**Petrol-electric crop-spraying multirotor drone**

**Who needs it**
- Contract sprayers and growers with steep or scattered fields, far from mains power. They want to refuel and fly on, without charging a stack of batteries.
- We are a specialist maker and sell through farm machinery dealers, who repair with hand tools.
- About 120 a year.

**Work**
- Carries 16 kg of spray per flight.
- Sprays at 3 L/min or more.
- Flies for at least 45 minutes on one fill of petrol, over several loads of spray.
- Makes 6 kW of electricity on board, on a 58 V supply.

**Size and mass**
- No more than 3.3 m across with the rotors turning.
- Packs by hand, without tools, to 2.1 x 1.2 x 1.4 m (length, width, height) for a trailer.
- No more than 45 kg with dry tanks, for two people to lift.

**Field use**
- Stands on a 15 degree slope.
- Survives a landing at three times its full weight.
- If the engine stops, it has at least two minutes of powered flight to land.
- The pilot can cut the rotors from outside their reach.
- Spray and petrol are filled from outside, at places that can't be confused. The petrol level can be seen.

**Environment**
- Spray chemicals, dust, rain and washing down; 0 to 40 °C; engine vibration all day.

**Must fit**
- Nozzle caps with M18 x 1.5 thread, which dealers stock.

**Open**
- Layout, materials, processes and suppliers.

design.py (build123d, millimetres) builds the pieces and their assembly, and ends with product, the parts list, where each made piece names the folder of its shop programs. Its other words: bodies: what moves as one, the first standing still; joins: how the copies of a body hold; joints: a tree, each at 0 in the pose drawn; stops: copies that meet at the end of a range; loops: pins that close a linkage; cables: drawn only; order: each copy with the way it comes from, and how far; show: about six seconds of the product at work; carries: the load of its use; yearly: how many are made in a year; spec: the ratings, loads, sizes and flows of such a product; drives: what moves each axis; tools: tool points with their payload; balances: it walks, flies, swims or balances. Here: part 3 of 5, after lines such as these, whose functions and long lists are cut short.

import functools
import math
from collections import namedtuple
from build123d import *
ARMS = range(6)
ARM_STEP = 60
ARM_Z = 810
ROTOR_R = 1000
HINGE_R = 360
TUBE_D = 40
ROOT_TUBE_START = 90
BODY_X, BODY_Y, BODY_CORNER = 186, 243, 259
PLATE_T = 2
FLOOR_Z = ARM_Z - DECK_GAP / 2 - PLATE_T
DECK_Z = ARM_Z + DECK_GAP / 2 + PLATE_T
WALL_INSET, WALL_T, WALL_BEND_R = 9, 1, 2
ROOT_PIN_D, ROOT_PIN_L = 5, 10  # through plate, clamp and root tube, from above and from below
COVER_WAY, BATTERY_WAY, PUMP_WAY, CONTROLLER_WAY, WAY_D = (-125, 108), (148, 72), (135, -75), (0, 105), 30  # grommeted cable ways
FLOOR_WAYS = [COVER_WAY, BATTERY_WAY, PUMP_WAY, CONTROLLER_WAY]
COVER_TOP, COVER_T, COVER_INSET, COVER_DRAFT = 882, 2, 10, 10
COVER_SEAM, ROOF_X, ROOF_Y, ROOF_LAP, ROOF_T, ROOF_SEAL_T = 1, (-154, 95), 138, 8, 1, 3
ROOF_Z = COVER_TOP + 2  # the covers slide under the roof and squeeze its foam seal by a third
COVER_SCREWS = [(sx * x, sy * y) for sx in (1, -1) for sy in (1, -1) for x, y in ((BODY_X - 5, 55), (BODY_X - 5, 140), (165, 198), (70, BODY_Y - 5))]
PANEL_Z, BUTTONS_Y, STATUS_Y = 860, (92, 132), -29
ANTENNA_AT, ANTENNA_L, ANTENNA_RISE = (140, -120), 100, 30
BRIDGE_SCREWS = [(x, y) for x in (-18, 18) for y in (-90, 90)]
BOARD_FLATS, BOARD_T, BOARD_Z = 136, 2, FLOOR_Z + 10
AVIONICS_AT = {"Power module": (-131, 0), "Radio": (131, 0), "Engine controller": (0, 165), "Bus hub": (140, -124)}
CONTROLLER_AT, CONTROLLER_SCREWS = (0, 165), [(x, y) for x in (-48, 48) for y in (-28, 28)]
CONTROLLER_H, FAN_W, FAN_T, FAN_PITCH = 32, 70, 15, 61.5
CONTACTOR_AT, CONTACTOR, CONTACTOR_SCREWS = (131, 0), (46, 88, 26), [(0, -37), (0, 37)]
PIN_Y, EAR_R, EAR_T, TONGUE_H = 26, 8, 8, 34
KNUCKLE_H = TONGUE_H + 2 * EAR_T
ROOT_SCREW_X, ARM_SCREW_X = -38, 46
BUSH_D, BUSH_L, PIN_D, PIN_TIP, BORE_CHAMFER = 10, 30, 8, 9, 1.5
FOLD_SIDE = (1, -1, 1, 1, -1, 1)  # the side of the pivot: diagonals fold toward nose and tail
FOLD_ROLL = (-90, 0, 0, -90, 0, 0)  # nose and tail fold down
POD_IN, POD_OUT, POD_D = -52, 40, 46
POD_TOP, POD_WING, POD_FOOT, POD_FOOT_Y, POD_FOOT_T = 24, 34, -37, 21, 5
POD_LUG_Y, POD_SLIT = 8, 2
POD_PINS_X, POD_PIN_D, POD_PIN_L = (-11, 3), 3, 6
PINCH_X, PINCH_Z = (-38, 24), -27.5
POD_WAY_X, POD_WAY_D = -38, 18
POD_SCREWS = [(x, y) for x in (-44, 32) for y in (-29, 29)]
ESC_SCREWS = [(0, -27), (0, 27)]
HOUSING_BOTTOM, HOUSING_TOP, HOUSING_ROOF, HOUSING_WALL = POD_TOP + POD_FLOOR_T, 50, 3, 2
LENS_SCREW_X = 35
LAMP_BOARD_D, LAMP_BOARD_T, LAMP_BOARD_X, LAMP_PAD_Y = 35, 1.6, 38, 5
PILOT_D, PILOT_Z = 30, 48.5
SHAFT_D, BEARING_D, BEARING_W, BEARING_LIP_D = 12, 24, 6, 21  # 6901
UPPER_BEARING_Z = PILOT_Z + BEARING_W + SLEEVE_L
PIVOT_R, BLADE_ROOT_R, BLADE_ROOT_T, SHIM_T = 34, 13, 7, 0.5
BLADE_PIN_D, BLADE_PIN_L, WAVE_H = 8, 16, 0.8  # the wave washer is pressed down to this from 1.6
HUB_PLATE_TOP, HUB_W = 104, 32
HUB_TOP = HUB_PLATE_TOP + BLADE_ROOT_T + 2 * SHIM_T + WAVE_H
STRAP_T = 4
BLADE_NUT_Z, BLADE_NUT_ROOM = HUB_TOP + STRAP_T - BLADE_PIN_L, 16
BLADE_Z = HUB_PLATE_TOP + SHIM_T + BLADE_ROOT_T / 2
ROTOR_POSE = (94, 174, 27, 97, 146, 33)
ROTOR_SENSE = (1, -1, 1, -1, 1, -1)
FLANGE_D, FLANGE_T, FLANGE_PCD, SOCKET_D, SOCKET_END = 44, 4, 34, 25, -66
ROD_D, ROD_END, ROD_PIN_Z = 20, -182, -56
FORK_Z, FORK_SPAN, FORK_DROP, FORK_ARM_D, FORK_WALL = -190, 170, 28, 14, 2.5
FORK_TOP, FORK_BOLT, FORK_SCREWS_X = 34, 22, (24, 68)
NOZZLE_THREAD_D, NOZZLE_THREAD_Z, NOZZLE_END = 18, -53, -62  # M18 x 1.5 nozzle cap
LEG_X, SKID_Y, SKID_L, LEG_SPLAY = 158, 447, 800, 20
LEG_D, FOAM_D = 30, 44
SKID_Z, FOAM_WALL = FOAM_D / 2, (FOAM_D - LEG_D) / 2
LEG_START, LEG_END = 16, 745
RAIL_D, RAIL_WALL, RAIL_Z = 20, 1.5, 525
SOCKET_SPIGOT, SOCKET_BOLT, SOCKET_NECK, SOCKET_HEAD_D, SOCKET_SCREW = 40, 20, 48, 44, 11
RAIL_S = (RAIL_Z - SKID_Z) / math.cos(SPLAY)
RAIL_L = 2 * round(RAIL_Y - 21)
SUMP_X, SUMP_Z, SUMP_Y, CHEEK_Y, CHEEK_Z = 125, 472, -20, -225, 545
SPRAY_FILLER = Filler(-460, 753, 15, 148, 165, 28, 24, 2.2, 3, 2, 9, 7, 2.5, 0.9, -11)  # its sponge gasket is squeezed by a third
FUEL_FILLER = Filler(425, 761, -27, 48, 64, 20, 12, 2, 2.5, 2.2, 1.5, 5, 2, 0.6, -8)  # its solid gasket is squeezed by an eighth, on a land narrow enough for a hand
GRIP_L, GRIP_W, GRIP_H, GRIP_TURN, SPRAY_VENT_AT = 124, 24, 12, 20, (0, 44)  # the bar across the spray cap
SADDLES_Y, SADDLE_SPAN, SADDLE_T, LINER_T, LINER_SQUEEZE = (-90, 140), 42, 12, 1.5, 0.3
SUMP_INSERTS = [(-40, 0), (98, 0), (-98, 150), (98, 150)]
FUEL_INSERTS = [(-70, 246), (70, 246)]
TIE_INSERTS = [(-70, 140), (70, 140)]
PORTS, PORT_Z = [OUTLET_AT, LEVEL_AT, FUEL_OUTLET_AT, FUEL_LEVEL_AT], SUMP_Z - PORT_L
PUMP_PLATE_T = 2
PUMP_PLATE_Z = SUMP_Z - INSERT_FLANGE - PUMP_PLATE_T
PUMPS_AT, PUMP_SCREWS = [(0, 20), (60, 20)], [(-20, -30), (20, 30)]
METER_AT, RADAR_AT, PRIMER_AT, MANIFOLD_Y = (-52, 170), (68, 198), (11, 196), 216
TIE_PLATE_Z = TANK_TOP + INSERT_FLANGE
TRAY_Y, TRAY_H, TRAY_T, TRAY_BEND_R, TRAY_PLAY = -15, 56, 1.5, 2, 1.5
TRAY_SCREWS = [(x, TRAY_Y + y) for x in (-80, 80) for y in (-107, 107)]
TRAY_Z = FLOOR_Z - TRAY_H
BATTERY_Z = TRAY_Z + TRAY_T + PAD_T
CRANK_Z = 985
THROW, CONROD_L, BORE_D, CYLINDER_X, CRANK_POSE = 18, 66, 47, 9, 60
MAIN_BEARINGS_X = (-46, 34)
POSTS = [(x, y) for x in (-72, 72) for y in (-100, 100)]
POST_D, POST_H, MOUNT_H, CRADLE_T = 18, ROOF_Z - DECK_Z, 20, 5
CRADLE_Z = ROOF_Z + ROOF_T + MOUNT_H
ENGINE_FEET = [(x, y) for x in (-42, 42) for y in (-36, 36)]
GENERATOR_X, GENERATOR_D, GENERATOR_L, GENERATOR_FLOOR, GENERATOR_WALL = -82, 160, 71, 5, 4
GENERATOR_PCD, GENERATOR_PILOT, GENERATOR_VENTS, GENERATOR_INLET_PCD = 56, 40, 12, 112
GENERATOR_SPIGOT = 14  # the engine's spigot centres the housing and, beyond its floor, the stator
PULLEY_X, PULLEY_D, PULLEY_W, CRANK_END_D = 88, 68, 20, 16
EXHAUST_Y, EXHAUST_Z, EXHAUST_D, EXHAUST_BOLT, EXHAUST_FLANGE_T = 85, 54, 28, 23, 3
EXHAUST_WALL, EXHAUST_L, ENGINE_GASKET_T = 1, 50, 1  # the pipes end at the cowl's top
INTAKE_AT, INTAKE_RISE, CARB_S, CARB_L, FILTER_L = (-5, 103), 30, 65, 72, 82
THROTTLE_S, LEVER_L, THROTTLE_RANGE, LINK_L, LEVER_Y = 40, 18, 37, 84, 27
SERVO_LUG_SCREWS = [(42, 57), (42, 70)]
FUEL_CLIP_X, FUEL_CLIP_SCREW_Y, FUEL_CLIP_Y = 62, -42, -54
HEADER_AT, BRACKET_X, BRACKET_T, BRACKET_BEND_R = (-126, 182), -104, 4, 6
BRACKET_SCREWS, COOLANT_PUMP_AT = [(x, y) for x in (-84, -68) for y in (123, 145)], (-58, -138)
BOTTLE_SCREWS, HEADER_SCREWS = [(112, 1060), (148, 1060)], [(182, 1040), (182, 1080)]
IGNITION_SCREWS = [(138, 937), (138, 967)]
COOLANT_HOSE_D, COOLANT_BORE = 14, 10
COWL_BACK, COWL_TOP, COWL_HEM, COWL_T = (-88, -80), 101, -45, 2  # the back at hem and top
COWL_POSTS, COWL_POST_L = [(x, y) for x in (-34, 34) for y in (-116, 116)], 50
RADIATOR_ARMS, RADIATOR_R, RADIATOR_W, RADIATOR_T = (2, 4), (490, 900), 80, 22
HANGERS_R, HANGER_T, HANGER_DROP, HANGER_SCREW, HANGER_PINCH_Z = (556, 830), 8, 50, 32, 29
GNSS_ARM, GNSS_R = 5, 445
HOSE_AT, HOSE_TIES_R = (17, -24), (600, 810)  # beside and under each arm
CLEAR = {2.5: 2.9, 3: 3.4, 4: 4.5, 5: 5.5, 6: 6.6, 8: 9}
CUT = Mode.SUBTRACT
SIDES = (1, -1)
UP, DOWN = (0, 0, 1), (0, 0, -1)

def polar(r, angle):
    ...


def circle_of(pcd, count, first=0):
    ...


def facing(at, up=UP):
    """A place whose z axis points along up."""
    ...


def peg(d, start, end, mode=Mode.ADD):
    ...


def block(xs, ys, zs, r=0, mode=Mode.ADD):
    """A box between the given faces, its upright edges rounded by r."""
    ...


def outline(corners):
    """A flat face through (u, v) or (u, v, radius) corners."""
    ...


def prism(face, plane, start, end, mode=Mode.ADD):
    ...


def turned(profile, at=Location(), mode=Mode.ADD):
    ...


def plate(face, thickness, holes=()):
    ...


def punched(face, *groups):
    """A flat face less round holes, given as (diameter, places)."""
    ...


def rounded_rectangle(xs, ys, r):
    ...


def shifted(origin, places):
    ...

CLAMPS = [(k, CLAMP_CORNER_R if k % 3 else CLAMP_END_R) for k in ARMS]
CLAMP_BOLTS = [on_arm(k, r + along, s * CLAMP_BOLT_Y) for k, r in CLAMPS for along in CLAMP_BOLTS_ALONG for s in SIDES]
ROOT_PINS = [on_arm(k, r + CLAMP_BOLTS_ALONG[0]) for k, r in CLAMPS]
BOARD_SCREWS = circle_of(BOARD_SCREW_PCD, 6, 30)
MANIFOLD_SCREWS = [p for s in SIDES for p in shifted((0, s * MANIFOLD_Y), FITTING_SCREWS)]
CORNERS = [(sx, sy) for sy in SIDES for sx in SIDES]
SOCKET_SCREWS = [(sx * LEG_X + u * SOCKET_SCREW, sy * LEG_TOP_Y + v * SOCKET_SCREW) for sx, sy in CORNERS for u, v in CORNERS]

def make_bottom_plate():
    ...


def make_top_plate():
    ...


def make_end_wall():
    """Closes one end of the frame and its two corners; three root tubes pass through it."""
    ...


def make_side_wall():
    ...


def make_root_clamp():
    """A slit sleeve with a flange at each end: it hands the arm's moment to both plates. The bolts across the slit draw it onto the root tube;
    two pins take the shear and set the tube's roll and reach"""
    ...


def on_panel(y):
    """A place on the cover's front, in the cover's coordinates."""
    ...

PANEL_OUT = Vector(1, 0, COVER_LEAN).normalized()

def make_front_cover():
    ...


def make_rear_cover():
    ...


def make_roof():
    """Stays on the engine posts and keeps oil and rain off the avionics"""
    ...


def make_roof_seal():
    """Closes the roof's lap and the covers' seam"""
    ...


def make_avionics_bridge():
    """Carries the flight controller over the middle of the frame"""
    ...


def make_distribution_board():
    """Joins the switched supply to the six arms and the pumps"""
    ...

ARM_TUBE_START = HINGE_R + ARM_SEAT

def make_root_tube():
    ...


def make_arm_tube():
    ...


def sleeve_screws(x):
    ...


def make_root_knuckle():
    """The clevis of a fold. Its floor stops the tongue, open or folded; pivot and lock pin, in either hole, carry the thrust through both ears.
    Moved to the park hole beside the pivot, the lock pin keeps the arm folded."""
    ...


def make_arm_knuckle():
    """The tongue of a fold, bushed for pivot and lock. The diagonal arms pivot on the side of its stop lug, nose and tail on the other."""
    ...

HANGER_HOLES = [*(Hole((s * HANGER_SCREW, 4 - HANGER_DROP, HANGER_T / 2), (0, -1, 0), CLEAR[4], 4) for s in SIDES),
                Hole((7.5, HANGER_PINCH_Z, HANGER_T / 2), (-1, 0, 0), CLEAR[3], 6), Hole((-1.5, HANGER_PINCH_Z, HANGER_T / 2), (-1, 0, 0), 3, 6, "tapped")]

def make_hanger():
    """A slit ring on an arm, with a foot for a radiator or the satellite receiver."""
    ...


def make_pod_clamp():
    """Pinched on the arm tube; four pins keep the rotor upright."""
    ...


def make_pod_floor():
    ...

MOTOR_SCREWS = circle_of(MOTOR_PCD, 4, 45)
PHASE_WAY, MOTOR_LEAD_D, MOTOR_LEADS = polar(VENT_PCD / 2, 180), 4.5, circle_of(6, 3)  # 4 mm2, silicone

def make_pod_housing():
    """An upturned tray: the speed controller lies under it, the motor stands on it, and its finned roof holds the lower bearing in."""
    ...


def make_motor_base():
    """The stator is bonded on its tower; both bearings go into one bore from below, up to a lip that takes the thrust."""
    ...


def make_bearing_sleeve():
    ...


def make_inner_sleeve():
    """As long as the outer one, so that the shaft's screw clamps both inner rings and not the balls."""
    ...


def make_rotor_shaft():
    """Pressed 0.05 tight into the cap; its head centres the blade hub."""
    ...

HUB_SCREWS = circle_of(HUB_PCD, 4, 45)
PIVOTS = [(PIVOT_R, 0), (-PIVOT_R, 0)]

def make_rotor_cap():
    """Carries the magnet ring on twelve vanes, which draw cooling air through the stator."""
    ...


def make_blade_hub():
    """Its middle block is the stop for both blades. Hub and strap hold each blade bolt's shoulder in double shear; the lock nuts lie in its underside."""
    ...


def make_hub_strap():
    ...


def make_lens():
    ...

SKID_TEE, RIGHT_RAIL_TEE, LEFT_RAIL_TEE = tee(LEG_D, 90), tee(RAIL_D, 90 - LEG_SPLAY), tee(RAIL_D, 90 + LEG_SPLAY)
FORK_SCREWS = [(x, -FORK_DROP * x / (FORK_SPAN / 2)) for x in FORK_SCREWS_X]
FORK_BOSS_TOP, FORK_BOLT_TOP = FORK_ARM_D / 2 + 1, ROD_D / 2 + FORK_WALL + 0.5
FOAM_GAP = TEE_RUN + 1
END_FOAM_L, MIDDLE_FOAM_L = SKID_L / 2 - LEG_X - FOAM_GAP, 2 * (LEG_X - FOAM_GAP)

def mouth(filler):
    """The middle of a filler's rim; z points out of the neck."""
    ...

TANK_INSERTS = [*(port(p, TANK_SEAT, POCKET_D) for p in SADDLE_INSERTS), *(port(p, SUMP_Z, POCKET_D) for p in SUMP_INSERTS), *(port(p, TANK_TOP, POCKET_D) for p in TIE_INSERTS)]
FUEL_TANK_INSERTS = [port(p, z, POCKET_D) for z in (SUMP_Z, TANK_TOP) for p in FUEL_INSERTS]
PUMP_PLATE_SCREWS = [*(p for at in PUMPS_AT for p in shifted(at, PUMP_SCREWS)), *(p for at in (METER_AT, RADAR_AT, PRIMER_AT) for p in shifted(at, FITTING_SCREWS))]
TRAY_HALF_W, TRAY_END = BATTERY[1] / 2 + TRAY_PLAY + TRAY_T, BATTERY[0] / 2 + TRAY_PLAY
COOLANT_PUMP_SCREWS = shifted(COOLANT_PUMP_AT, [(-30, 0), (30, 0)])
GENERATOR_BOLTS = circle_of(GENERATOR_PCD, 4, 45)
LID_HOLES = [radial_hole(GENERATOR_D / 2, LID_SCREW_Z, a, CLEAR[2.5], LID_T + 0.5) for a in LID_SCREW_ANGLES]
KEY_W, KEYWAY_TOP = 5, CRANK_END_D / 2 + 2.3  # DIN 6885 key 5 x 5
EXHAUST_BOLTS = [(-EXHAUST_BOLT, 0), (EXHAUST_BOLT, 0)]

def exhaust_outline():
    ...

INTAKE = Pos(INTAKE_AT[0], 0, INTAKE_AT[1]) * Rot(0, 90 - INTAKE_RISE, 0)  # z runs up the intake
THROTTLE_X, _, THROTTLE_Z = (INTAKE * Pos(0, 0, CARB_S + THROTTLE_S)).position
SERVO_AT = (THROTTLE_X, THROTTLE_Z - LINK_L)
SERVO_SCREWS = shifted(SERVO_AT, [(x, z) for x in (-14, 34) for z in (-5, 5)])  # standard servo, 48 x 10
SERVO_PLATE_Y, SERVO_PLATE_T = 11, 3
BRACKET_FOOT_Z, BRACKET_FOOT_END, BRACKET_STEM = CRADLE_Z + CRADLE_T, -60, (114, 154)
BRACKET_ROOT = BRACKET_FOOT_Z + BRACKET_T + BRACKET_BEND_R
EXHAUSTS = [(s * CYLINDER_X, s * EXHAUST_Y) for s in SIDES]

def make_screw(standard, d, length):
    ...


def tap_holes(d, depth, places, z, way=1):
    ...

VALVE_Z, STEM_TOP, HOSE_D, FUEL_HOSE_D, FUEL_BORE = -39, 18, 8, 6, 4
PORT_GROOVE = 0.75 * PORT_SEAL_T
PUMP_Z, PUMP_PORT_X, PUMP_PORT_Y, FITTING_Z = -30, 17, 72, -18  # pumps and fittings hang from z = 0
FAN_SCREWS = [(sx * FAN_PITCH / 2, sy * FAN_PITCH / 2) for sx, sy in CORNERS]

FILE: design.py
def make_generator_controller():
    """Starter drive and rectifier in a finned case; it hangs from z = 0."""
    with BuildPart() as case:
        block((-56, 56), (-36, 36), (-CONTROLLER_H, 0), 5)
        for i in range(11):
            block((-61, 61), (6 * i - 32, 6 * i - 28), (-CONTROLLER_H, -20), mode=CUT)
        for at in FAN_SCREWS:
            peg(9, (*at, -CONTROLLER_H), (*at, -20))
        tap_holes(4, 9, CONTROLLER_SCREWS, 0, -1)
        tap_holes(4, 9, FAN_SCREWS, -CONTROLLER_H)
    return case.part


def make_fan():
    """Blows up into the rectifier's fins; it hangs from z = 0."""
    with BuildPart() as fan:
        block((-FAN_W / 2, FAN_W / 2), (-FAN_W / 2, FAN_W / 2), (-FAN_T, 0), 4)
        peg(FAN_W - 3, (0, 0, -FAN_T), (0, 0, 0), CUT)
        peg(30, (0, 0, 1 - FAN_T), (0, 0, 0))
        for angle in (45, 135):
            peg(2, (*polar(FAN_W / 2, angle), -1.5), (*polar(-FAN_W / 2, angle), -1.5))
        for i in range(7):
            add(Rot(0, 0, 360 * i / 7) * Pos(23, 0, -8.5) * Rot(35, 0, 0) * Solid.make_box(18, 14, 1).translate((-9, -7, -0.5)))
        tap_holes(CLEAR[4], FAN_T, FAN_SCREWS, 0, -1)
    return fan.part


def make_contactor():
    """A potted solid-state switch; it hangs from z = 0."""
    width, length, high = CONTACTOR
    with BuildPart() as case:
        block((-width / 2, width / 2), (-length / 2, length / 2), (-high, 0), 3)
        chamfer(case.faces().sort_by(Axis.Z)[0].edges(), 1)
        tap_holes(4, 9, CONTACTOR_SCREWS, 0, -1)
    return case.part


def make_antenna():
    """A swivel whip that leans toward +x; z = 0 is the face that squeezes its sealing washer."""
    with BuildPart() as antenna:
        turned([(0, -10), (3, -10), (3, 0), (5.5, 0), (5.5, 3), (4, 3), (4, 14, 3), (0, 14)])
        turned([(0, 0), (3, 0), (3, 25), (2, ANTENNA_L, 1.5), (0, ANTENNA_L)], Pos(0, 0, 9) * Rot(0, 90 - ANTENNA_RISE, 0))
    return antenna.part


AVIONICS = {"Flight controller": (76, 48, 17), "Power module": (58, 40, 15), "Radio": (66, 44, 14), "Engine controller": (64, 46, 18), "Bus hub": (56, 42, 14)}


def avionics_case(length, width, high):
    """A cased board on its foam tape, with a row of keyed sockets at each end."""
    with BuildPart() as case:
        block((-width / 2, width / 2), (-length / 2, length / 2), (0, high), 4)
        chamfer(case.faces().sort_by(Axis.Z)[-1].edges(), 1.2)
        for s in SIDES:
            for x in (-10, 0, 10):
                block((x - 4, x + 4), (s * (length / 2 - 4), s * length / 2), (5, 10), mode=CUT)
    return case.part


GNSS_H = 16


def make_gnss_receiver():
    with BuildPart() as receiver:
        block((-6, 6), (-38, 38), (0, 7), 5)
        turned([(0, 0), (22, 0), (26, 8), (26, GNSS_H, 6), (0, GNSS_H)])
        tap_holes(4, 7, [(0, -HANGER_SCREW), (0, HANGER_SCREW)], 0)
    return receiver.part


def make_panel_part():
    """A sealed 12 mm panel button or lamp; z = 0 is the panel's face."""
    with BuildPart() as button:
        turned([(0, -16), (5, -16), (5.5, -9), (6.4, -COVER_T - 0.2), (6, -COVER_T - 0.2), (6, 0), (7.5, 0), (7.5, 1.5), (4.5, 2), (4.5, 3.5, 1), (0, 3.5)])
    return button.part


# ---------------------------------------------------------------- bought: engine set

JACKET_D, JACKET_Y, HEAD_Y, FOOT_Z = 92, 122, 139, CRADLE_Z + CRADLE_T - CRANK_Z
COWL_BOSS_Z = COWL_TOP - COWL_T - COWL_POST_L
CARB_BOLTS = [(14, -24), (-14, 24)]
EXHAUST_FACE, INTAKE_FACE = EXHAUST_Z - ENGINE_GASKET_T, CARB_S - ENGINE_GASKET_T
ALONG_X = facing((0, 0, 0), (1, 0, 0))


def carb_flange_face():
    return rounded_rectangle((-21, 21), (-30, 30), 7)


def make_intake_gasket():
    return plate(punched(carb_flange_face(), (28, [(0, 0)]), (CLEAR[5], CARB_BOLTS)), ENGINE_GASKET_T)


def make_exhaust_gasket():
    return plate(punched(exhaust_outline(), (EXHAUST_D - 2 * EXHAUST_WALL, [(0, 0)]), (CLEAR[5], EXHAUST_BOLTS)), ENGINE_GASKET_T)


def make_engine_block():
    """Crankcase with both water-jacketed cylinders, the reed box and the intake elbow."""
    elbow_x, elbow_r = -42, 30
    pilot, tip = GENERATOR_PILOT / 2 - 0.02, GENERATOR_X - GENERATOR_SPIGOT
    knee = Vector(elbow_x, 0, INTAKE_AT[1] + (elbow_x - INTAKE_AT[0]) * math.tan(math.radians(INTAKE_RISE)))
    with BuildLine() as way:
        FilletPolyline((elbow_x, 0, 36), knee, (INTAKE * Pos(0, 0, INTAKE_FACE)).position, radius=elbow_r)
    start = Plane((elbow_x, 0, 36))
    with BuildPart() as engine:
        turned([(0, tip), (pilot - 0.5, tip), (pilot, tip + 0.5), (pilot, GENERATOR_X), (42, GENERATOR_X), (42, -66),
                (49, -62), (49, 56, 8), (28, 64), (26, PULLEY_X - 4), (0, PULLEY_X - 4)], ALONG_X)
        block((-66, -10), (-30, 30), (20, 60), 6)
        block((34, 50), (2, SERVO_PLATE_Y), (30, 77), 2)
        peg(12, (40, FUEL_CLIP_SCREW_Y, 0), (FUEL_CLIP_X, FUEL_CLIP_SCREW_Y, 0))
        for x, y in ENGINE_FEET:
            peg(18, (x, y, FOOT_Z), (x, y, -15))
        for s, (x, y) in zip(SIDES, EXHAUSTS):
            cylinder = facing((x, 0, 0), (0, s, 0))
            turned([(0, 30), (38, 30), (38, 52), (JACKET_D / 2, 56), (JACKET_D / 2, JACKET_Y), (JACKET_D / 2 - 2, JACKET_Y), (JACKET_D / 2 - 2, HEAD_Y, 12), (0, HEAD_Y)], cylinder)
            block((x - 32, x + 32), (y - 20, y + 20), (10, EXHAUST_FACE), 19)
            peg(13, (x, s * HEAD_Y, 0), (x, s * 172, 0))  # spark plug
            for u, z in circle_of(66, 6):
                peg(9, (x + u, s * JACKET_Y, z), (x + u, s * (HEAD_Y + 2), z))  # head bolts
            for z in (22, -22):
                peg(COOLANT_BORE, (x, s * 100, z), (x + 56, s * 100, z))  # coolant stubs
        for x, y in COWL_POSTS:
            peg(12, (x, y, 0), (x, y, COWL_BOSS_Z))
        add(Solid.sweep(start * Face(Wire.make_circle(20)), way.wire()))
        add(INTAKE * Solid.extrude(Pos(0, 0, INTAKE_FACE - 8) * carb_flange_face().face(), (0, 0, 8)))
        add(Solid.sweep(start * Face(Wire.make_circle(14)), way.wire()), mode=CUT)
        peg(20, (elbow_x + 6, 0, 37), (elbow_x + 20, 0, 26), CUT)
        turned([(0, tip), (10.1, tip), (10.1, -46), (21, -46), (21, -34), (17, -34), (17, -26), (39, -26), (39, 26), (17, 26), (17, 34), (21, 34), (21, 46), (10.1, 46), (10.1, 90), (0, 90)], ALONG_X, CUT)
        for s, (x, y) in zip(SIDES, EXHAUSTS):
            cylinder = facing((x, 0, 0), (0, s, 0))
            turned([(0, 20), (BORE_D / 2, 20), (BORE_D / 2, 110), (10, 118), (0, 118)], cylinder, CUT)
            peg(24, (x, y, 10), (x, y, EXHAUST_Z), CUT)
            tap_holes(5, 12, shifted((x, y), EXHAUST_BOLTS), EXHAUST_FACE, -1)
        tap_holes(6, 14, ENGINE_FEET, FOOT_Z)
        tap_holes(4, 8, COWL_POSTS, COWL_BOSS_Z, -1)
        for y, z in GENERATOR_BOLTS:
            peg(6, (GENERATOR_X, y, z), (GENERATOR_X + 14, y, z), CUT)
        peg(4, (FUEL_CLIP_X - 9, FUEL_CLIP_SCREW_Y, 0), (FUEL_CLIP_X, FUEL_CLIP_SCREW_Y, 0), CUT)
        for x, z in SERVO_LUG_SCREWS:
            peg(4, (x, 2, z), (x, SERVO_PLATE_Y, z), CUT)
        for p in CARB_BOLTS:
            peg(5, *((INTAKE * Pos(*p, s)).position for s in (INTAKE_FACE - 8, INTAKE_FACE)), CUT)
    return engine.part


GENERATOR_HUB_X = (-139, -114)


def make_crankshaft():
    """Two throws opposite each other, and a key in each end."""
    ends = (GENERATOR_HUB_X[0] + 0.5, PULLEY_X + PULLEY_W - 0.5)
    with BuildPart() as crank:
        for s, shoulder, end in ((-1, GENERATOR_HUB_X[1], ends[0]), (1, PULLEY_X, ends[1])):
            turned([(0, s * 15), (28, s * 15), (28, s * 23), (13, s * 23), (13, s * 34), (10, s * 34), (10, shoulder), (CRANK_END_D / 2 - 0.02, shoulder), (CRANK_END_D / 2 - 0.02, end), (4, end),
                    (4, end - s * 18), (0, end - s * 18)], ALONG_X)
            peg(18, (0, s * THROW, 0), (s * 15, s * THROW, 0))
            block((shoulder + s * 2, end - s * 2), (6, KEYWAY_TOP - 0.3), (0.02 - KEY_W / 2, KEY_W / 2 - 0.02))
        peg(56, (-3, 0, 0), (3, 0, 0))
    return crank.part


def make_conrod():
    """Drawn along y from its big end."""
    with BuildPart() as rod:
        with BuildSketch(Plane.YZ):
            Circle(13)
            with Locations((CONROD_L, 0)):
                Circle(9)
            Rectangle(CONROD_L, 10, align=(Align.MIN, Align.CENTER))
            Circle(9.03, mode=CUT)
            with Locations((CONROD_L, 0)):
                Circle(6.03, mode=CUT)
        extrude(amount=5.9, both=True)
    return rod.part


def make_piston():
    """Drawn along y from its pin."""
    r = BORE_D / 2 - 0.04
    with BuildPart() as piston:
        turned([(0, 24), (r, 23), (r, 19), (r - 1, 19), (r - 1, 17.5), (r, 17.5), (r, -16), (r - 3, -16), (r - 3, 15), (0, 15)], facing((0, 0, 0), (0, 1, 0)))
        peg(12, (2 - r, 0, 0), (r - 2, 0, 0))
    return piston.part


GENERATOR_STATOR_END = 46


def make_generator_stator():
    """Drawn along z like its housing"""
    with BuildPart() as stator:
        with BuildSketch(Plane.XY.offset(16)):
            Circle(38)
            with PolarLocations(48, 18):
                Rectangle(22, 7)
        extrude(amount=26)
        with BuildSketch(Plane.XY.offset(12)):  # the coils
            with PolarLocations(47.5, 18):
                Rectangle(16, 13)
        extrude(amount=GENERATOR_STATOR_END - 12)
        peg(72, (0, 0, GENERATOR_FLOOR), (0, 0, 16))
        turned([(0, GENERATOR_FLOOR), (GENERATOR_PILOT / 2 + 0.5, GENERATOR_FLOOR), (GENERATOR_PILOT / 2, GENERATOR_FLOOR + 0.5), (GENERATOR_PILOT / 2, 42), (0, 42)], mode=CUT)
        tap_holes(CLEAR[6], 42, GENERATOR_BOLTS, 0)
        tap_holes(11, 7, GENERATOR_BOLTS, 35)
    return stator.part


def make_generator_rotor():
    """A steel bell with magnets and a keyed hub"""
    back, front = (GENERATOR_X - x for x in GENERATOR_HUB_X)
    with BuildPart() as rotor:
        turned([(CRANK_END_D / 2, front), (17, front), (17, back - 5), (64, back - 5), (64, 13), (69, 13), (69, back, 3), (CRANK_END_D / 2, back)])
        with BuildSketch(Plane.XY.offset(16)):
            with PolarLocations(62.3, 24):
                Rectangle(5, 13)
        extrude(amount=26)
        block((0, KEYWAY_TOP), (-KEY_W / 2, KEY_W / 2), (front, back), mode=CUT)
        tap_holes(22, 6, circle_of(84, 6), back - 5.5)
    return rotor.part


def make_carburettor():
    """A diaphragm carburettor along z; its throttle shaft leaves toward +y."""
    with BuildPart() as carb:
        extrude(carb_flange_face(), 5, dir=UP)
        block((-22, 22), (-18, 18), (5, CARB_L - 16), 4)
        for s in SIDES:
            block((s * 22, s * 31), (-17, 17), (16, 50))  # pump and metering covers
            peg(7, (s * 6 - 4, -30, 26), (s * 6 - 4, 0, 26))  # mixture needles
        peg(12, (0, 0, THROTTLE_S), (0, LEVER_Y - 0.2, THROTTLE_S))
        peg(FUEL_BORE, (26.5, -10, 33), (26.5, -24, 33))  # fuel nipple
        peg(40, (0, 0, CARB_L - 16), (0, 0, CARB_L))
        peg(28, (0, 0, 0), (0, 0, CARB_L), CUT)
        peg(6, (0, -17, THROTTLE_S), (0, LEVER_Y, THROTTLE_S), CUT)
        tap_holes(CLEAR[5], 5, CARB_BOLTS, 0)
    return carb.part


def lever(hub_end):
    """A lever toward +x on a shaft along y; the link turns on its boss."""
    peg(5.94, (0, hub_end, 0), (0, LEVER_Y, 0))
    prism(outline([(-5, -5, 4), (LEVER_L + 4, -4, 3), (LEVER_L + 4, 4, 3), (-5, 5, 4)]), Plane.XZ, -LEVER_Y - 3, -LEVER_Y)
    peg(4.9, (LEVER_L, LEVER_Y, 0), (LEVER_L, LEVER_Y + 6.4, 0))
    peg(3, (LEVER_L, LEVER_Y, 0), (LEVER_L, LEVER_Y + 6.4, 0), CUT)


def make_throttle():
    with BuildPart() as throttle:
        lever(-16.8)
        add(Rot(0, -INTAKE_RISE - 45, 0) * Solid.make_cylinder(13.4, 1, Plane((0, 0, -0.5))))  # the butterfly, half open
    return throttle.part


def make_servo():
    """Its output shaft lies along y through the origin."""
    with BuildPart() as servo:
        block((-10, 30), (-12, LEVER_Y - 2), (-10, 10))
        block((-17, 37), (SERVO_PLATE_Y + SERVO_PLATE_T, SERVO_PLATE_Y + SERVO_PLATE_T + 2.5), (-9, 9))
        peg(12, (0, 0, 0), (0, LEVER_Y - 0.2, 0))
        peg(6, (0, 15, 0), (0, LEVER_Y, 0), CUT)
        for x, z in shifted((-SERVO_AT[0], -SERVO_AT[1]), SERVO_SCREWS):
            peg(CLEAR[3], (x, SERVO_PLATE_Y, z), (x, LEVER_Y, z), CUT)
    return servo.part


def make_servo_horn():
    with BuildPart() as horn_:
        lever(15.2)
    return horn_.part


def make_throttle_link():
    with BuildPart() as link:
        peg(3, (0, 0, 3), (0, 0, LINK_L - 3))
        for z in (0, LINK_L):
            peg(9, (0, -1.6, z), (0, 1.6, z))
            peg(5, (0, -1.6, z), (0, 1.6, z), CUT)
    return link.part


def make_air_filter():
    """A pleated element; its rubber neck and band clamp grip the carburettor."""
    with BuildPart() as filter_:
        turned([(20, -10), (24, -10), (24, 6), (34, 10), (34, 16), (32, 16), (28, FILTER_L - 8), (29.5, FILTER_L - 8), (29.5, FILTER_L, 4), (0, FILTER_L), (0, FILTER_L - 4), (17, FILTER_L - 4), (17, 0), (20, 0)])
        with BuildSketch(Plane.XY.offset(16)):
            with PolarLocations(31, 24):
                Rectangle(10, 2.5)
        extrude(amount=FILTER_L - 24, mode=CUT)
    return filter_.part


def make_plug_cap():
    """A screened, angled spark plug cap; the plug enters along z."""
    with BuildPart() as cap:
        turned([(0, 32), (13, 32, 5), (13, 0), (0, 0)])
        turned([(0, -16), (14, -16, 8), (16, 20), (14, 52), (9, 70, 3), (0, 70)], facing((0, 0, 18), (1, 0, 0)))
        peg(12.65, (0, 0, 0), (0, 0, 15), CUT)
    return cap.part


IGNITION_Z, BOTTLE_Y = BRACKET_ROOT + 4, (100, 160)


def bracket_threads(places):
    for y, z in places:
        peg(4, (BRACKET_X, y, z), (BRACKET_X - 8, y, z), CUT)


def make_ignition_unit():
    """It hangs low on the bracket's back, toward -x."""
    with BuildPart() as unit:
        block((BRACKET_X - 28, BRACKET_X), (120, 164), (IGNITION_Z, IGNITION_Z + 58), 4)
        bracket_threads(IGNITION_SCREWS)
    return unit.part


def make_overflow_bottle():
    """Takes the coolant that the header's cap lets out, and gives it back on cooling; its lid is vented."""
    with BuildPart() as bottle:
        block((BRACKET_X - 40, BRACKET_X), BOTTLE_Y, (1026, 1102), 5)
        turned([(0, 1102), (14, 1102), (14, 1108, 2), (0, 1108)], Pos(BRACKET_X - 20, 124))
        bracket_threads(BOTTLE_SCREWS)
    return bottle.part


HEADER_TEE_Z, HEADER_TOP, OVERFLOW_Z = 981, 1100, 1084


def make_coolant_header():
    """A sight tube that stands on a tee."""
    x, y = HEADER_AT
    with BuildPart() as header:
        peg(24, (x, y, HEADER_TEE_Z - 9), (x, y, HEADER_TOP))
        peg(COOLANT_BORE, (x, y, HEADER_TEE_Z), (x, y, HEADER_TEE_Z - 22))
        peg(COOLANT_BORE, (x, y, HEADER_TEE_Z), (x, y + 22, HEADER_TEE_Z))
        for _, z in HEADER_SCREWS:
            peg(10, (x, y, z), (BRACKET_X, y, z))
        peg(19, (x, y, HEADER_TEE_Z + 8), (x, y, HEADER_TOP), CUT)
        bracket_threads(HEADER_SCREWS)
    return header.part


def make_header_cap():
    with BuildPart() as cap:
        turned([(0, 20), (20, 19), (21, 13), (14, 10), (14, -12), (12, -12), (12, 0), (0, 0)])
        block((-7, 7), (-28, 28), (14, 18), 6)
    return cap.part


def make_coolant_pump():
    with BuildPart() as pump:
        block((-36, 36), (-8, 8), (0, 3), 4)
        turned([(0, -24), (15, -24, 3), (15, 24, 3), (0, 24)], facing((0, 0, 16), (1, 0, 0)))
        for x in (-12, 12):
            peg(COOLANT_BORE, (x, 0, 14), (x, -26, 14))
        tap_holes(CLEAR[4], 3, [(-30, 0), (30, 0)], 0)
    return pump.part


RADIATOR_STUBS = [(RADIATOR_R[0] + 12, s * 30) for s in SIDES]


def make_radiator():
    """A brazed two-pass core that lies in the downwash; it hangs from z = 0."""
    start, end = RADIATOR_R
    w = RADIATOR_W / 2
    with BuildPart() as radiator:
        block((start, end), (-w, w), (-RADIATOR_T, 0), 4)
        with BuildSketch():
            with Locations(((start + end) / 2, 0)):
                with GridLocations(14, 18, 26, 3):
                    Rectangle(12, 14)
        extrude(amount=-RADIATOR_T, mode=CUT)
        for x, y in RADIATOR_STUBS:
            peg(COOLANT_BORE, (x, y, 0), (x, y, 14))
        tap_holes(4, 8, [(r, s * HANGER_SCREW) for r in HANGERS_R for s in SIDES], 0, -1)
    return radiator.part


# ---------------------------------------------------------------- where every copy goes

Copy = namedtuple("Copy", "name body at arm")
PLACES = {}
FLIP = Rot(180, 0, 0)
ALONG_ARM = Rot(0, 90, 0)  # lays a piece's z axis along x
ACROSS_ARM = Plane.YZ.location

SCREWS = {
    "Clamp bolt": ("ISO4762", 4, 60), "Cover screw": ("ISO7380", 3, 6), "Board screw": ("ISO7380", 3, 6), "Bridge screw": ("ISO7380", 3, 6),
    "Controller screw": ("ISO7380", 4, 8), "Manifold screw": ("ISO7380", 4, 8), "Socket screw": ("ISO4762", 5, 10), "Leg bolt": ("ISO7380", 4, 35),
    "Tee bolt": ("ISO7380", 4, 45), "Rail bolt": ("ISO7380", 4, 35), "Saddle screw": ("ISO4762", 5, 16), "Pump plate screw": ("ISO7380", 5, 10),
    "Tank top screw": ("ISO7380", 5, 10), "Fitting screw": ("ISO7380", 4, 8), "Root sleeve screw": ("ISO7380", 3, 5), "Arm sleeve screw": ("ISO7380", 3, 5),
    "Pinch screw": ("ISO4762", 4, 16), "Pod screw": ("ISO4762", 4, 12), "ESC screw": ("ISO4762", 3, 8), "Motor screw": ("ISO7380", 4, 12),
    "Shaft screw": ("ISO7380", 5, 10), "Hub screw": ("ISO7380", 4, 30), "Flange screw": ("ISO4762", 4, 8),
    "Fork bolt": ("ISO4762", 3, 35), "Hanger screw": ("ISO4762", 3, 16), "Hanger foot screw": ("ISO4762", 4, 10), "Post screw": ("ISO7380", 6, 12),
    "Mount screw": ("ISO4762", 6, 12), "Engine bolt": ("ISO7380", 6, 16), "Stator bolt": ("ISO4762", 6, 45), "Crank screw": ("ISO7380", 8, 16),
    "Lid screw": ("ISO4762", 2.5, 4), "Exhaust screw": ("ISO4762", 5, 12), "Carburettor screw": ("ISO4762", 5, 12), "Servo plate screw": ("ISO4762", 4, 10),
    "Servo screw": ("ISO4762", 3, 6), "Link screw": ("ISO7380", 3, 6), "Cradle screw": ("ISO4762", 4, 10), "Bracket screw": ("ISO7380", 4, 10), "Cowl screw": ("ISO7380", 4, 10),
    "Tray screw": ("ISO4762", 4, 8), "Contactor screw": ("ISO7380", 4, 8), "Fan screw": ("ISO7380", 4, 20), "Clip screw": ("ISO7380", 4, 8)}


def place(piece, body, *locations, arm=None):
    have = PLACES.setdefault(piece, [])
    for at in locations:
        have.append(Copy(f"{piece}-{len(have) + 1}", body, at, arm))


def fix(piece, *locations):
    place(piece, "frame", *locations)


def at_height(places, z, turn=Location()):
    return [Pos(*p, z) * turn for p in places]


def heads(holes, frame=Location(), lift=0):
    """Where the heads of screws in these holes bear."""
    return [frame * facing(h.at, -Vector(h.along)) * Pos(0, 0, lift) for h in holes]


ARM_AT = [Rot(0, 0, ARM_STEP * k) * Pos(0, 0, ARM_Z) for k in ARMS]
FOLD_AT = [ARM_AT[k] * Pos(HINGE_R, 0, 0) * Rot(FOLD_ROLL[k], 0, 0) for k in ARMS]
KNUCKLE_AT = [FOLD_AT[k] * Rot(0 if (FOLD_SIDE[k] > 0) == (k % 3 > 0) else 180, 0, 0) for k in ARMS]  # only a diagonal arm has the stop lug at its pivot
POD_AT = [at * Pos(ROTOR_R, 0, 0) for at in ARM_AT]
ROTOR_AT = [Pos(POD_AT[k].position) * Rot(0, 0, ROTOR_POSE[k]) for k in ARMS]
FORK_AT = [Pos(POD_AT[k].position) * Rot(0, 0, 180 * (POD_AT[k].position.X > 0)) for k in ARMS]  # its hose tee looks toward the middle
LEG_AT = [Pos(sx * LEG_X, sy * SKID_Y, SKID_Z) * Rot(0, 0, 90 - 90 * sy) * Rot(LEG_SPLAY, 0, 0) for sx, sy in CORNERS]
ENGINE_AT = Pos(0, 0, CRANK_Z)
CRANK_AT = ENGINE_AT * Rot(CRANK_POSE, 0, 0)
GENERATOR_AT = ENGINE_AT * Pos(GENERATOR_X, 0, 0) * Rot(0, -90, 0)
CARB_AT = ENGINE_AT * INTAKE * Pos(0, 0, CARB_S)
THROTTLE_AT, HORN_AT = (ENGINE_AT * Pos(THROTTLE_X, 0, z) for z in (THROTTLE_Z, SERVO_AT[1]))
LINK_AT = HORN_AT * Pos(LEVER_L, LEVER_Y + 4.7, 0)
CRANKPIN_Y, CRANKPIN_Z = polar(THROW, CRANK_POSE)
CONROD_LEAN = math.degrees(math.asin(CRANKPIN_Z / CONROD_L))
PISTON_Y = CRANKPIN_Y + polar(CONROD_L, CONROD_LEAN)[0]
MANIFOLD_AT = [Rot(0, 0, a) * Pos(0, MANIFOLD_Y, FLOOR_Z) for a in (0, 180)]


def place_frame():
    fix("Bottom plate", Pos(0, 0, FLOOR_Z))
    fix("Top plate", Pos(0, 0, DECK_Z - PLATE_T))
    fix("End wall", ARM_AT[0], ARM_AT[3])
    fix("Side wall", *(Pos(0, s * (BODY_Y - WALL_INSET), ARM_Z) * Rot(s * 90, 0, 0) for s in SIDES))
    fix("Root clamp", *(ARM_AT[k] * Pos(r, 0, 0) * ACROSS_ARM for k, r in CLAMPS))
    fix("Clamp bolt", *at_height(CLAMP_BOLTS, DECK_Z))
    fix("Clamp nut", *at_height(CLAMP_BOLTS, FLOOR_Z, FLIP))
    fix("Root pin", *at_height(ROOT_PINS, DECK_Z - ROOT_PIN_L), *at_height(ROOT_PINS, FLOOR_Z + ROOT_PIN_L, FLIP))
    fix("Grommet", *at_height(FLOOR_WAYS, FLOOR_Z), Pos(*COVER_WAY, DECK_Z - PLATE_T))
    fix("Clinch nut", *at_height(COVER_SCREWS + BRIDGE_SCREWS, DECK_Z - PLATE_T, FLIP))
    fix("Board standoff", *at_height(BOARD_SCREWS, FLOOR_Z))
    fix("Distribution board", Pos(0, 0, BOARD_Z))
    fix("Board screw", *at_height(BOARD_SCREWS, BOARD_Z + BOARD_T))
    fix("Generator controller", Pos(*CONTROLLER_AT, FLOOR_Z))
    fix("Controller screw", *at_height(shifted(CONTROLLER_AT, CONTROLLER_SCREWS), FLOOR_Z + PLATE_T))
    fix("Fan", Pos(*CONTROLLER_AT, FLOOR_Z - CONTROLLER_H))
    fix("Fan screw", *at_height(shifted(CONTROLLER_AT, FAN_SCREWS), FLOOR_Z - CONTROLLER_H - FAN_T, FLIP))
    fix("Contactor", Pos(*CONTACTOR_AT, FLOOR_Z))
    fix("Contactor screw", *at_height(shifted(CONTACTOR_AT, CONTACTOR_SCREWS), FLOOR_Z + PLATE_T))
    fix("Manifold", *MANIFOLD_AT)
    fix("Manifold screw", *at_height(MANIFOLD_SCREWS, FLOOR_Z + PLATE_T))
    fix("Avionics bridge", Pos(0, 0, DECK_Z))
    fix("Bridge screw", *at_height(BRIDGE_SCREWS, DECK_Z + PLATE_T))
    fix("Flight controller", Pos(0, 0, DECK_Z + PLATE_T))
    for name, at in AVIONICS_AT.items():
        fix(name, Pos(*at, DECK_Z))
    fix("Front cover", Pos(0, 0, DECK_Z))
    fix("Rear cover", Pos(0, 0, DECK_Z))
    fix("Roof", Pos(0, 0, ROOF_Z))
    fix("Roof seal", Pos(0, 0, ROOF_Z - ROOF_SEAL_T))
    fix("Roof grommet", Pos(*COVER_WAY, ROOF_Z))
    fix("Cover screw", *at_height(COVER_SCREWS, DECK_Z + COVER_T))
    fix("Stop button", *(Pos(0, 0, DECK_Z) * facing(on_panel(y), PANEL_OUT) for y in BUTTONS_Y))
    fix("Status lamp", Pos(0, 0, DECK_Z) * facing(on_panel(STATUS_Y), PANEL_OUT))
    fix("Antenna seal", Pos(*ANTENNA_AT, COVER_TOP))
    fix("Antenna", Pos(*ANTENNA_AT, COVER_TOP + 0.8))
    fix("Antenna nut", Pos(*ANTENNA_AT, COVER_TOP - COVER_T) * FLIP)


def place_hanger(body, at, arm):
    frame = at * ACROSS_ARM * Pos(0, 0, -HANGER_T / 2)
    place("Hanger", body, frame, arm=arm)
    place("Hanger screw", body, *heads(HANGER_HOLES[2:3], frame), arm=arm)
    place("Hanger foot screw", body, *heads(HANGER_HOLES[:2], frame), arm=arm)


def place_arm(k):
    arm, fold, pod, side = f"arm {k + 1}", FOLD_AT[k], POD_AT[k], FOLD_SIDE[k]

    def on(piece, *places):
        place(piece, arm, *places, arm=k)

    place("Root tube", "frame", fold * Pos(ROOT_TUBE_START - HINGE_R, 0, 0) * ALONG_ARM, arm=k)
    place("Root knuckle", "frame", KNUCKLE_AT[k], arm=k)
    place("Root sleeve screw", "frame", *heads(sleeve_screws(ROOT_SCREW_X), fold), arm=k)
    place("Pivot screw", "frame", fold * Pos(0, side * PIN_Y, KNUCKLE_H / 2), arm=k)
    place("Pivot washer", "frame", fold * Pos(0, side * PIN_Y, -KNUCKLE_H / 2) * FLIP, arm=k)
    place("Pivot nut", "frame", fold * Pos(0, side * PIN_Y, -KNUCKLE_H / 2 - 1.6) * FLIP, arm=k)
    place("Lock pin", f"lock {k + 1}", fold * Pos(0, -side * PIN_Y, KNUCKLE_H / 2), arm=k)
    on("Arm knuckle", KNUCKLE_AT[k])
    on("Fold bush", *(fold * Pos(0, s * side * PIN_Y, -BUSH_L / 2) for s in SIDES))
    on("Arm tube", ARM_AT[k] * Pos(ARM_TUBE_START, 0, 0) * ALONG_ARM)
    on("Arm sleeve screw", *heads(sleeve_screws(ARM_SCREW_X), fold))
    for piece in ("Pod clamp", "Pod housing", "Speed controller", "Motor base", "Stator"):
        on(piece, pod)
    on("Pinch screw", *(pod * facing((x, POD_LUG_Y, PINCH_Z), (0, 1, 0)) for x in PINCH_X))
    on("Pod pin", *(pod * facing((x, s * (POD_D / 2 - POD_PIN_L), 0), (0, s, 0)) for x in POD_PINS_X for s in SIDES))
    on("Pod floor", pod * Pos(0, 0, POD_TOP))
    on("Arm bush", pod * Pos(POD_WAY_X, 0, HOUSING_BOTTOM))
    on("Phase bush", pod * Pos(*PHASE_WAY, HOUSING_TOP - HOUSING_ROOF) * FLIP)
    on("Pod screw", *(pod * at for at in at_height(POD_SCREWS, POD_TOP - 3, FLIP)))
    on("ESC screw", *(pod * at for at in at_height(ESC_SCREWS, HOUSING_BOTTOM + 3)))
    on("Motor screw", *(pod * at for at in at_height(MOTOR_SCREWS, HOUSING_TOP - HOUSING_ROOF, FLIP)))
    on("Bearing outer ring", pod * Pos(0, 0, PILOT_Z), pod * Pos(0, 0, UPPER_BEARING_Z))
    on("Bearing sleeve", pod * Pos(0, 0, PILOT_Z + BEARING_W))
    on("Lens", pod * Pos(POD_OUT, 0, 0) * ALONG_ARM)
    on("Lamp board", pod * Pos(LAMP_BOARD_X, 0, 0) * ALONG_ARM)
    on("Lens screw", *(pod * facing((LENS_SCREW_X, s * (TUBE_D / 2 + 2.72), 0), (0, s, 0)) for s in SIDES))
    on("Flange screw", *(pod * Pos(0, s * FLANGE_PCD / 2, POD_FOOT - FLANGE_T) * FLIP for s in SIDES))
    fork = FORK_AT[k]
    halves = [fork * Pos(0, 0, FORK_Z) * ACROSS_ARM * Rot(0, a, 0) for a in (0, 180)]
    nozzles = [fork * Rot(0, 0, s * 90) * Pos(FORK_SPAN / 2, 0, FORK_Z - FORK_DROP) for s in SIDES]
    on("Rod flange", fork)
    on("Drop rod", fork * Pos(0, 0, ROD_END))
    on("Rod pin", fork * Pos(-12, 0, ROD_PIN_Z) * ALONG_ARM)
    on("Fork half", *halves)
    on("Fork screw", *(at * Pos(*p, FORK_BOSS_TOP) for at in halves for p in FORK_SCREWS))
    on("Hose tee", halves[0] * Pos(0, FORK_BOLT, FORK_BOLT_TOP))
    on("Fork bolt", halves[0] * Pos(0, FORK_BOLT, FORK_BOLT_TOP + 4))
    on("Fork nut", halves[1] * Pos(0, FORK_BOLT, FORK_BOLT_TOP))
    on("Nozzle body", *nozzles)
    on("Nozzle tip", *(at * Pos(0, 0, NOZZLE_END) for at in nozzles))
    on("Nozzle cap", *(at * Pos(0, 0, NOZZLE_THREAD_Z) for at in nozzles))
    toward_hose = math.degrees(math.atan2(HOSE_AT[1], side * HOSE_AT[0]))
    on("Hose tie", *(ARM_AT[k] * Pos(r, 0, 0) * ACROSS_ARM * Rot(0, 0, toward_hose) for r in HOSE_TIES_R))
    if k == GNSS_ARM:
        place_hanger(arm, ARM_AT[k] * Pos(GNSS_R, 0, 0) * FLIP, k)
        on("Satellite receiver", ARM_AT[k] * Pos(GNSS_R, 0, HANGER_DROP))
    if k in RADIATOR_ARMS:
        on("Radiator", ARM_AT[k] * Pos(0, 0, -HANGER_DROP))
        for r in HANGERS_R:
            place_hanger(arm, ARM_AT[k] * Pos(r, 0, 0), k)


def blade_piece(k):
    return "Anticlockwise blade" if ROTOR_SENSE[k] > 0 else "Clockwise blade"


def place_rotor(k):
    at = ROTOR_AT[k]

    def on(piece, *places):
        place(piece, f"rotor {k + 1}", *(at * p for p in places), arm=k)

    for piece in ("Rotor shaft", "Rotor cap", "Magnet ring", "Blade hub"):
        on(piece, Location())
    on("Bearing inner ring", Pos(0, 0, PILOT_Z), Pos(0, 0, UPPER_BEARING_Z))
    on("Inner sleeve", Pos(0, 0, PILOT_Z + BEARING_W))
    on("Shaft washer", Pos(0, 0, PILOT_Z) * FLIP)
    on("Shaft screw", Pos(0, 0, PILOT_Z - 1.2) * FLIP)
    on("Blade shim", *at_height(PIVOTS, HUB_PLATE_TOP), *at_height(PIVOTS, HUB_TOP - WAVE_H - SHIM_T))
    on("Wave washer", *at_height(PIVOTS, HUB_TOP - WAVE_H))
    on("Hub strap", Pos(0, 0, HUB_TOP))
    on("Hub screw", *at_height(HUB_SCREWS, HUB_TOP + STRAP_T))
    on("Blade bolt", *at_height(PIVOTS, HUB_TOP + STRAP_T))
    on("Blade washer", *at_height(PIVOTS, BLADE_NUT_Z, FLIP))
    on("Blade nut", *at_height(PIVOTS, BLADE_NUT_Z - 1.6, FLIP))
    for letter, angle in (("a", 0), ("b", 180)):
        place(blade_piece(k), f"blade {k + 1}{letter}", at * Rot(0, 0, angle) * Pos(PIVOT_R, 0, BLADE_Z), arm=k)


def cross_bolt(bolt, at, half, nut="Gear nut"):
    """A bolt from +z through work that is 2 x half thick, and its nut."""
    fix(bolt, at * Pos(0, 0, half))
    fix(nut, at * FLIP * Pos(0, 0, half))


def place_landing_gear():
    for (sx, sy), leg in zip(CORNERS, LEG_AT):
        outward = Rot(0, 90 * sx * sy, 0)
        foot, knee = leg * Rot(-90, 0, 0) * Rot(0, 0, 180), leg * Pos(0, 0, RAIL_S) * Plane((0, 0, 0), x_dir=UP, z_dir=(1, 0, 0)).location
        fix("Leg", leg * Pos(0, 0, LEG_START))
        fix("Leg socket", leg * Pos(0, 0, LEG_END))
        fix("Skid tee half", foot, foot * Rot(0, 180, 0))
        fix("Right rail tee", knee)
        fix("Left rail tee", knee * Rot(0, 180, 0))
        for boss in SKID_TEE.bosses:
            cross_bolt("Tee bolt", foot * Pos(*boss.at), boss.top)
        for bolt, boss in zip(("Tee bolt", "Rail bolt"), RIGHT_RAIL_TEE.bosses):
            cross_bolt(bolt, knee * Pos(*boss.at) * Rot(90 - 90 * sx * sy, 0, 0), boss.top)
        cross_bolt("Leg bolt", leg * Pos(0, 0, LEG_END - SOCKET_BOLT) * outward, LEG_D / 2, "Leg nut")
    fix("Socket screw", *at_height(SOCKET_SCREWS, FLOOR_Z + PLATE_T))
    for s in SIDES:
        skid = Pos(0, s * SKID_Y, SKID_Z) * Rot(s * LEG_SPLAY, 0, 0) * ALONG_ARM
        fix("Skid", skid * Pos(0, 0, -SKID_L / 2))
        fix("Middle sleeve", skid * Pos(0, 0, -MIDDLE_FOAM_L / 2))
        fix("End sleeve", *(skid * turn * Pos(0, 0, LEG_X + FOAM_GAP) for turn in (Location(), FLIP)))
        fix("Rail", Pos(s * LEG_X, RAIL_L / 2, RAIL_Z) * Rot(90, 0, 0))
        for y in SADDLES_Y:
            saddle = Pos(s * LEG_X, y + SADDLE_T / 2, RAIL_Z) * Rot(90, 0, 0)
            fix("Saddle", saddle)
            fix("Saddle liner", saddle)
            fix("Saddle screw", *(Pos(s * LEG_X + u * SADDLE_SPAN / 2, y, RAIL_Z - 1) * FLIP for u in SIDES))


PORT_FITTINGS = ("Spray outlet", "Spray level switch", "Fuel outlet", "Level switch")


def place_tanks():
    fix("Spray tank", Location())
    fix("Fuel tank", Location())
    fix("Tank insert", *(facing(h.at, h.along) for h in TANK_INSERTS + FUEL_TANK_INSERTS))
    fix("Tank port", *at_height(PORTS, SUMP_Z))
    fix("Port seal", *at_height(PORTS, PORT_Z - PORT_GROOVE))
    for piece, at in zip(PORT_FITTINGS, PORTS):
        fix(piece, Pos(*at, PORT_Z))
    for name, filler, vent, vent_at in (("Spray", SPRAY_FILLER, "Cap vent", SPRAY_VENT_AT), ("Fuel", FUEL_FILLER, "Fuel vent", (0, 0))):
        cap, seat = f"{name.lower()} cap", mouth(filler) * Pos(0, 0, filler.gasket_gap)
        place(f"{name} cap", cap, seat)
        place(f"{name} gasket", cap, seat * Pos(0, 0, -filler.gasket_t))
        place(vent, cap, seat * Pos(*vent_at))
    fix("Pump plate", Pos(0, 0, PUMP_PLATE_Z))
    fix("Pump plate screw", *at_height(SUMP_INSERTS + FUEL_INSERTS, PUMP_PLATE_Z, FLIP))
    fix("Fitting screw", *at_height(PUMP_PLATE_SCREWS, PUMP_PLATE_Z + PUMP_PLATE_T))
    fix("Spray pump", *at_height(PUMPS_AT, PUMP_PLATE_Z))
    for i, at in enumerate(PUMPS_AT):
        place("Pump rotor", f"pump rotor {i + 1}", Pos(*at, PUMP_PLATE_Z + PUMP_Z) * Rot(-90, 0, 0))
    for name, at in (("Flow meter", METER_AT), ("Radar", RADAR_AT), ("Primer", PRIMER_AT)):
        fix(name, Pos(*at, PUMP_PLATE_Z))
    fix("Tie plate", Pos(0, 0, TIE_PLATE_Z))
    fix("Tank top screw", *at_height(TIE_INSERTS + FUEL_INSERTS, TIE_PLATE_Z + PUMP_PLATE_T))


def place_battery():
    fix("Battery tray", Pos(0, TRAY_Y, TRAY_Z))
    fix("Tray nut", *at_height(TRAY_SCREWS, FLOOR_Z + PLATE_T))
    fix("Tray screw", *at_height(TRAY_SCREWS, FLOOR_Z - TRAY_T, FLIP))
    fix("Battery pad", Pos(0, TRAY_Y, TRAY_Z + TRAY_T))
    fix("Battery buffer", *(Pos(0, TRAY_Y + s * 65, FLOOR_Z) for s in SIDES))
    fix("Battery guide", *(Pos(0, TRAY_Y, TRAY_Z) * Rot(0, 0, a) * Pos(0, out) for a, out in ((0, TRAY_HALF_W - TRAY_T), (180, TRAY_HALF_W - TRAY_T), (-90, TRAY_END))))
    fix("Battery", Pos(0, TRAY_Y, BATTERY_Z))
    fix("Battery strap", Pos(0, TRAY_Y, TRAY_Z))


def place_engine():
    fix("Engine post", *at_height(POSTS, DECK_Z))
    fix("Post screw", *at_height(POSTS, DECK_Z - PLATE_T, FLIP))
    fix("Rubber mount", *at_height(POSTS, ROOF_Z + ROOF_T))
    fix("Cradle", Pos(0, 0, CRADLE_Z))
    fix("Mount screw", *at_height(POSTS, CRADLE_Z + CRADLE_T))
    fix("Engine bolt", *at_height(ENGINE_FEET, CRADLE_Z, FLIP))
    fix("Engine block", ENGINE_AT)
    place("Crankshaft", "crank", CRANK_AT)
    fix("Main bearing outer ring", *(ENGINE_AT * Pos(x, 0, 0) * ALONG_ARM for x in MAIN_BEARINGS_X))
    place("Main bearing inner ring", "crank", *(ENGINE_AT * Pos(x, 0, 0) * ALONG_ARM for x in MAIN_BEARINGS_X))
    for i, s in enumerate(SIDES):
        bank = ENGINE_AT * Pos(s * CYLINDER_X, 0, 0) * Rot(90 - 90 * s, 0, 0)
        place("Conrod", f"conrod {i + 1}", bank * Pos(0, CRANKPIN_Y, CRANKPIN_Z) * Rot(-CONROD_LEAN, 0, 0))
        place("Piston", f"piston {i + 1}", bank * Pos(0, PISTON_Y, 0))
        fix("Plug cap", ENGINE_AT * Plane((s * CYLINDER_X, s * 157, 0), x_dir=DOWN, z_dir=(0, s, 0)).location)
    for piece in ("Generator housing", "Generator stator", "Generator lid"):
        fix(piece, GENERATOR_AT)
    fix("Stator bolt", *(GENERATOR_AT * at for at in at_height(GENERATOR_BOLTS, 35)))
    fix("Lid screw", *heads(LID_HOLES, GENERATOR_AT))
    rear, front = (CRANK_AT * Plane((x, 0, 0), x_dir=(0, 1, 0), z_dir=(s, 0, 0)).location for s, x in ((-1, GENERATOR_X), (1, PULLEY_X)))
    place("Generator rotor", "crank", rear)
    place("Starting pulley", "crank", front)
    for end in (rear * Pos(0, 0, GENERATOR_X - GENERATOR_HUB_X[0]), front * Pos(0, 0, PULLEY_W)):
        place("Crank washer", "crank", end)
        place("Crank screw", "crank", end * Pos(0, 0, 2))
    for piece in ("Exhaust flange", "Exhaust pipe"):
        fix(piece, *at_height(EXHAUSTS, CRANK_Z + EXHAUST_Z))
    fix("Exhaust screw", *at_height([p for at in EXHAUSTS for p in shifted(at, EXHAUST_BOLTS)], CRANK_Z + EXHAUST_Z + EXHAUST_FLANGE_T))
    fix("Exhaust gasket", *at_height(EXHAUSTS, CRANK_Z + EXHAUST_FACE))
    fix("Intake gasket", CARB_AT * Pos(0, 0, -ENGINE_GASKET_T))
    fix("Carburettor", CARB_AT)
    fix("Carburettor screw", *(CARB_AT * at for at in at_height(CARB_BOLTS, 5)))
    fix("Air filter", CARB_AT * Pos(0, 0, CARB_L))
    fix("Servo plate", ENGINE_AT * Pos(0, SERVO_PLATE_Y + SERVO_PLATE_T, 0) * Rot(90, 0, 0))
    fix("Servo plate screw", *(ENGINE_AT * facing((x, SERVO_PLATE_Y + SERVO_PLATE_T, z), (0, 1, 0)) for x, z in SERVO_LUG_SCREWS))
    fix("Servo", HORN_AT)
    fix("Servo screw", *(ENGINE_AT * facing((x, SERVO_PLATE_Y + SERVO_PLATE_T + 2.5, z), (0, 1, 0)) for x, z in SERVO_SCREWS))
    for piece, body, at in (("Servo horn", "horn", HORN_AT), ("Throttle", "throttle", THROTTLE_AT)):
        place(piece, body, at)
        place("Link screw", body, at * facing((LEVER_L, LEVER_Y + 6.4, 0), (0, 1, 0)))
    place("Throttle link", "link", LINK_AT)
    for piece in ("Header bracket", "Ignition unit", "Overflow bottle", "Coolant header"):
        fix(piece, Location())
    fix("Header cap", Pos(*HEADER_AT, HEADER_TOP))
    fix("Bracket screw", *(facing((BRACKET_X + BRACKET_T, y, z), (1, 0, 0)) for y, z in IGNITION_SCREWS + BOTTLE_SCREWS + HEADER_SCREWS))
    fix("Coolant pump", Pos(*COOLANT_PUMP_AT, BRACKET_FOOT_Z))
    fix("Cradle screw", *at_height(BRACKET_SCREWS, BRACKET_FOOT_Z + BRACKET_T), *at_height(COOLANT_PUMP_SCREWS, BRACKET_FOOT_Z + 3))
    clip = ENGINE_AT * Plane((FUEL_CLIP_X, FUEL_CLIP_SCREW_Y, 0), x_dir=(0, -1, 0), z_dir=(1, 0, 0)).location
    fix("Fuel clip", clip)
    fix("Clip screw", clip * Pos(0, 0, 1.5))
    fix("Cowl spacer", *at_height(COWL_POSTS, CRANK_Z + COWL_BOSS_Z))
    fix("Cowl", ENGINE_AT)
    fix("Cowl screw", *at_height(COWL_POSTS, CRANK_Z + COWL_TOP))


place_frame()
for k in ARMS:
    place_arm(k)
    place_rotor(k)
place_landing_gear()
place_tanks()
place_battery()
place_engine()


def copies(piece, shape=None):
    shape = shape or make_screw(*SCREWS[piece])
    return [shape.moved(copy.at) for copy in PLACES[piece]]


# ---------------------------------------------------------------- the assembly

if __name__ == "__main__":
    assembly = Compound(children=[
        *copies("Bottom plate", make_bottom_plate()),  # Bottom plate
        *copies("Top plate", make_top_plate()),  # Top plate
        *copies("End wall", make_end_wall()),  # End wall
        *copies("Side wall", make_side_wall()),  # Side wall
        *copies("Root clamp", make_root_clamp()),  # Root clamp
        *copies("Front cover", make_front_cover()),  # Front cover
        *copies("Rear cover", make_rear_cover()),  # Rear cover
        *copies("Roof", make_roof()),  # Roof
        *copies("Roof seal", make_roof_seal()),  # Roof seal
        *copies("Avionics bridge", make_avionics_bridge()),  # Avionics bridge
        *copies("Distribution board", make_distribution_board()),  # Distribution board
        *copies("Root tube", make_root_tube()),  # Root tube
        *copies("Root knuckle", make_root_knuckle()),  # Root knuckle
        *copies("Arm knuckle", make_arm_knuckle()),  # Arm knuckle
        *copies("Arm tube", make_arm_tube()),  # Arm tube
        *copies("Hanger", make_hanger()),  # Hanger
        *copies("Pod clamp", make_pod_clamp()),  # Pod clamp
        *copies("Pod floor", make_pod_floor()),  # Pod floor
        *copies("Pod housing", make_pod_housing()),  # Pod housing
        *copies("Motor base", make_motor_base()),  # Motor base
        *copies("Bearing sleeve", make_bearing_sleeve()),  # Bearing sleeve
        *copies("Inner sleeve", make_inner_sleeve()),  # Inner sleeve
        *copies("Rotor shaft", make_rotor_shaft()),  # Rotor shaft
        *copies("Rotor cap", make_rotor_cap()),  # Rotor cap
        *copies("Blade hub", make_blade_hub()),  # Blade hub
        *copies("Hub strap", make_hub_strap()),  # Hub strap
        *copies("Lens", make_lens()),  # Lens
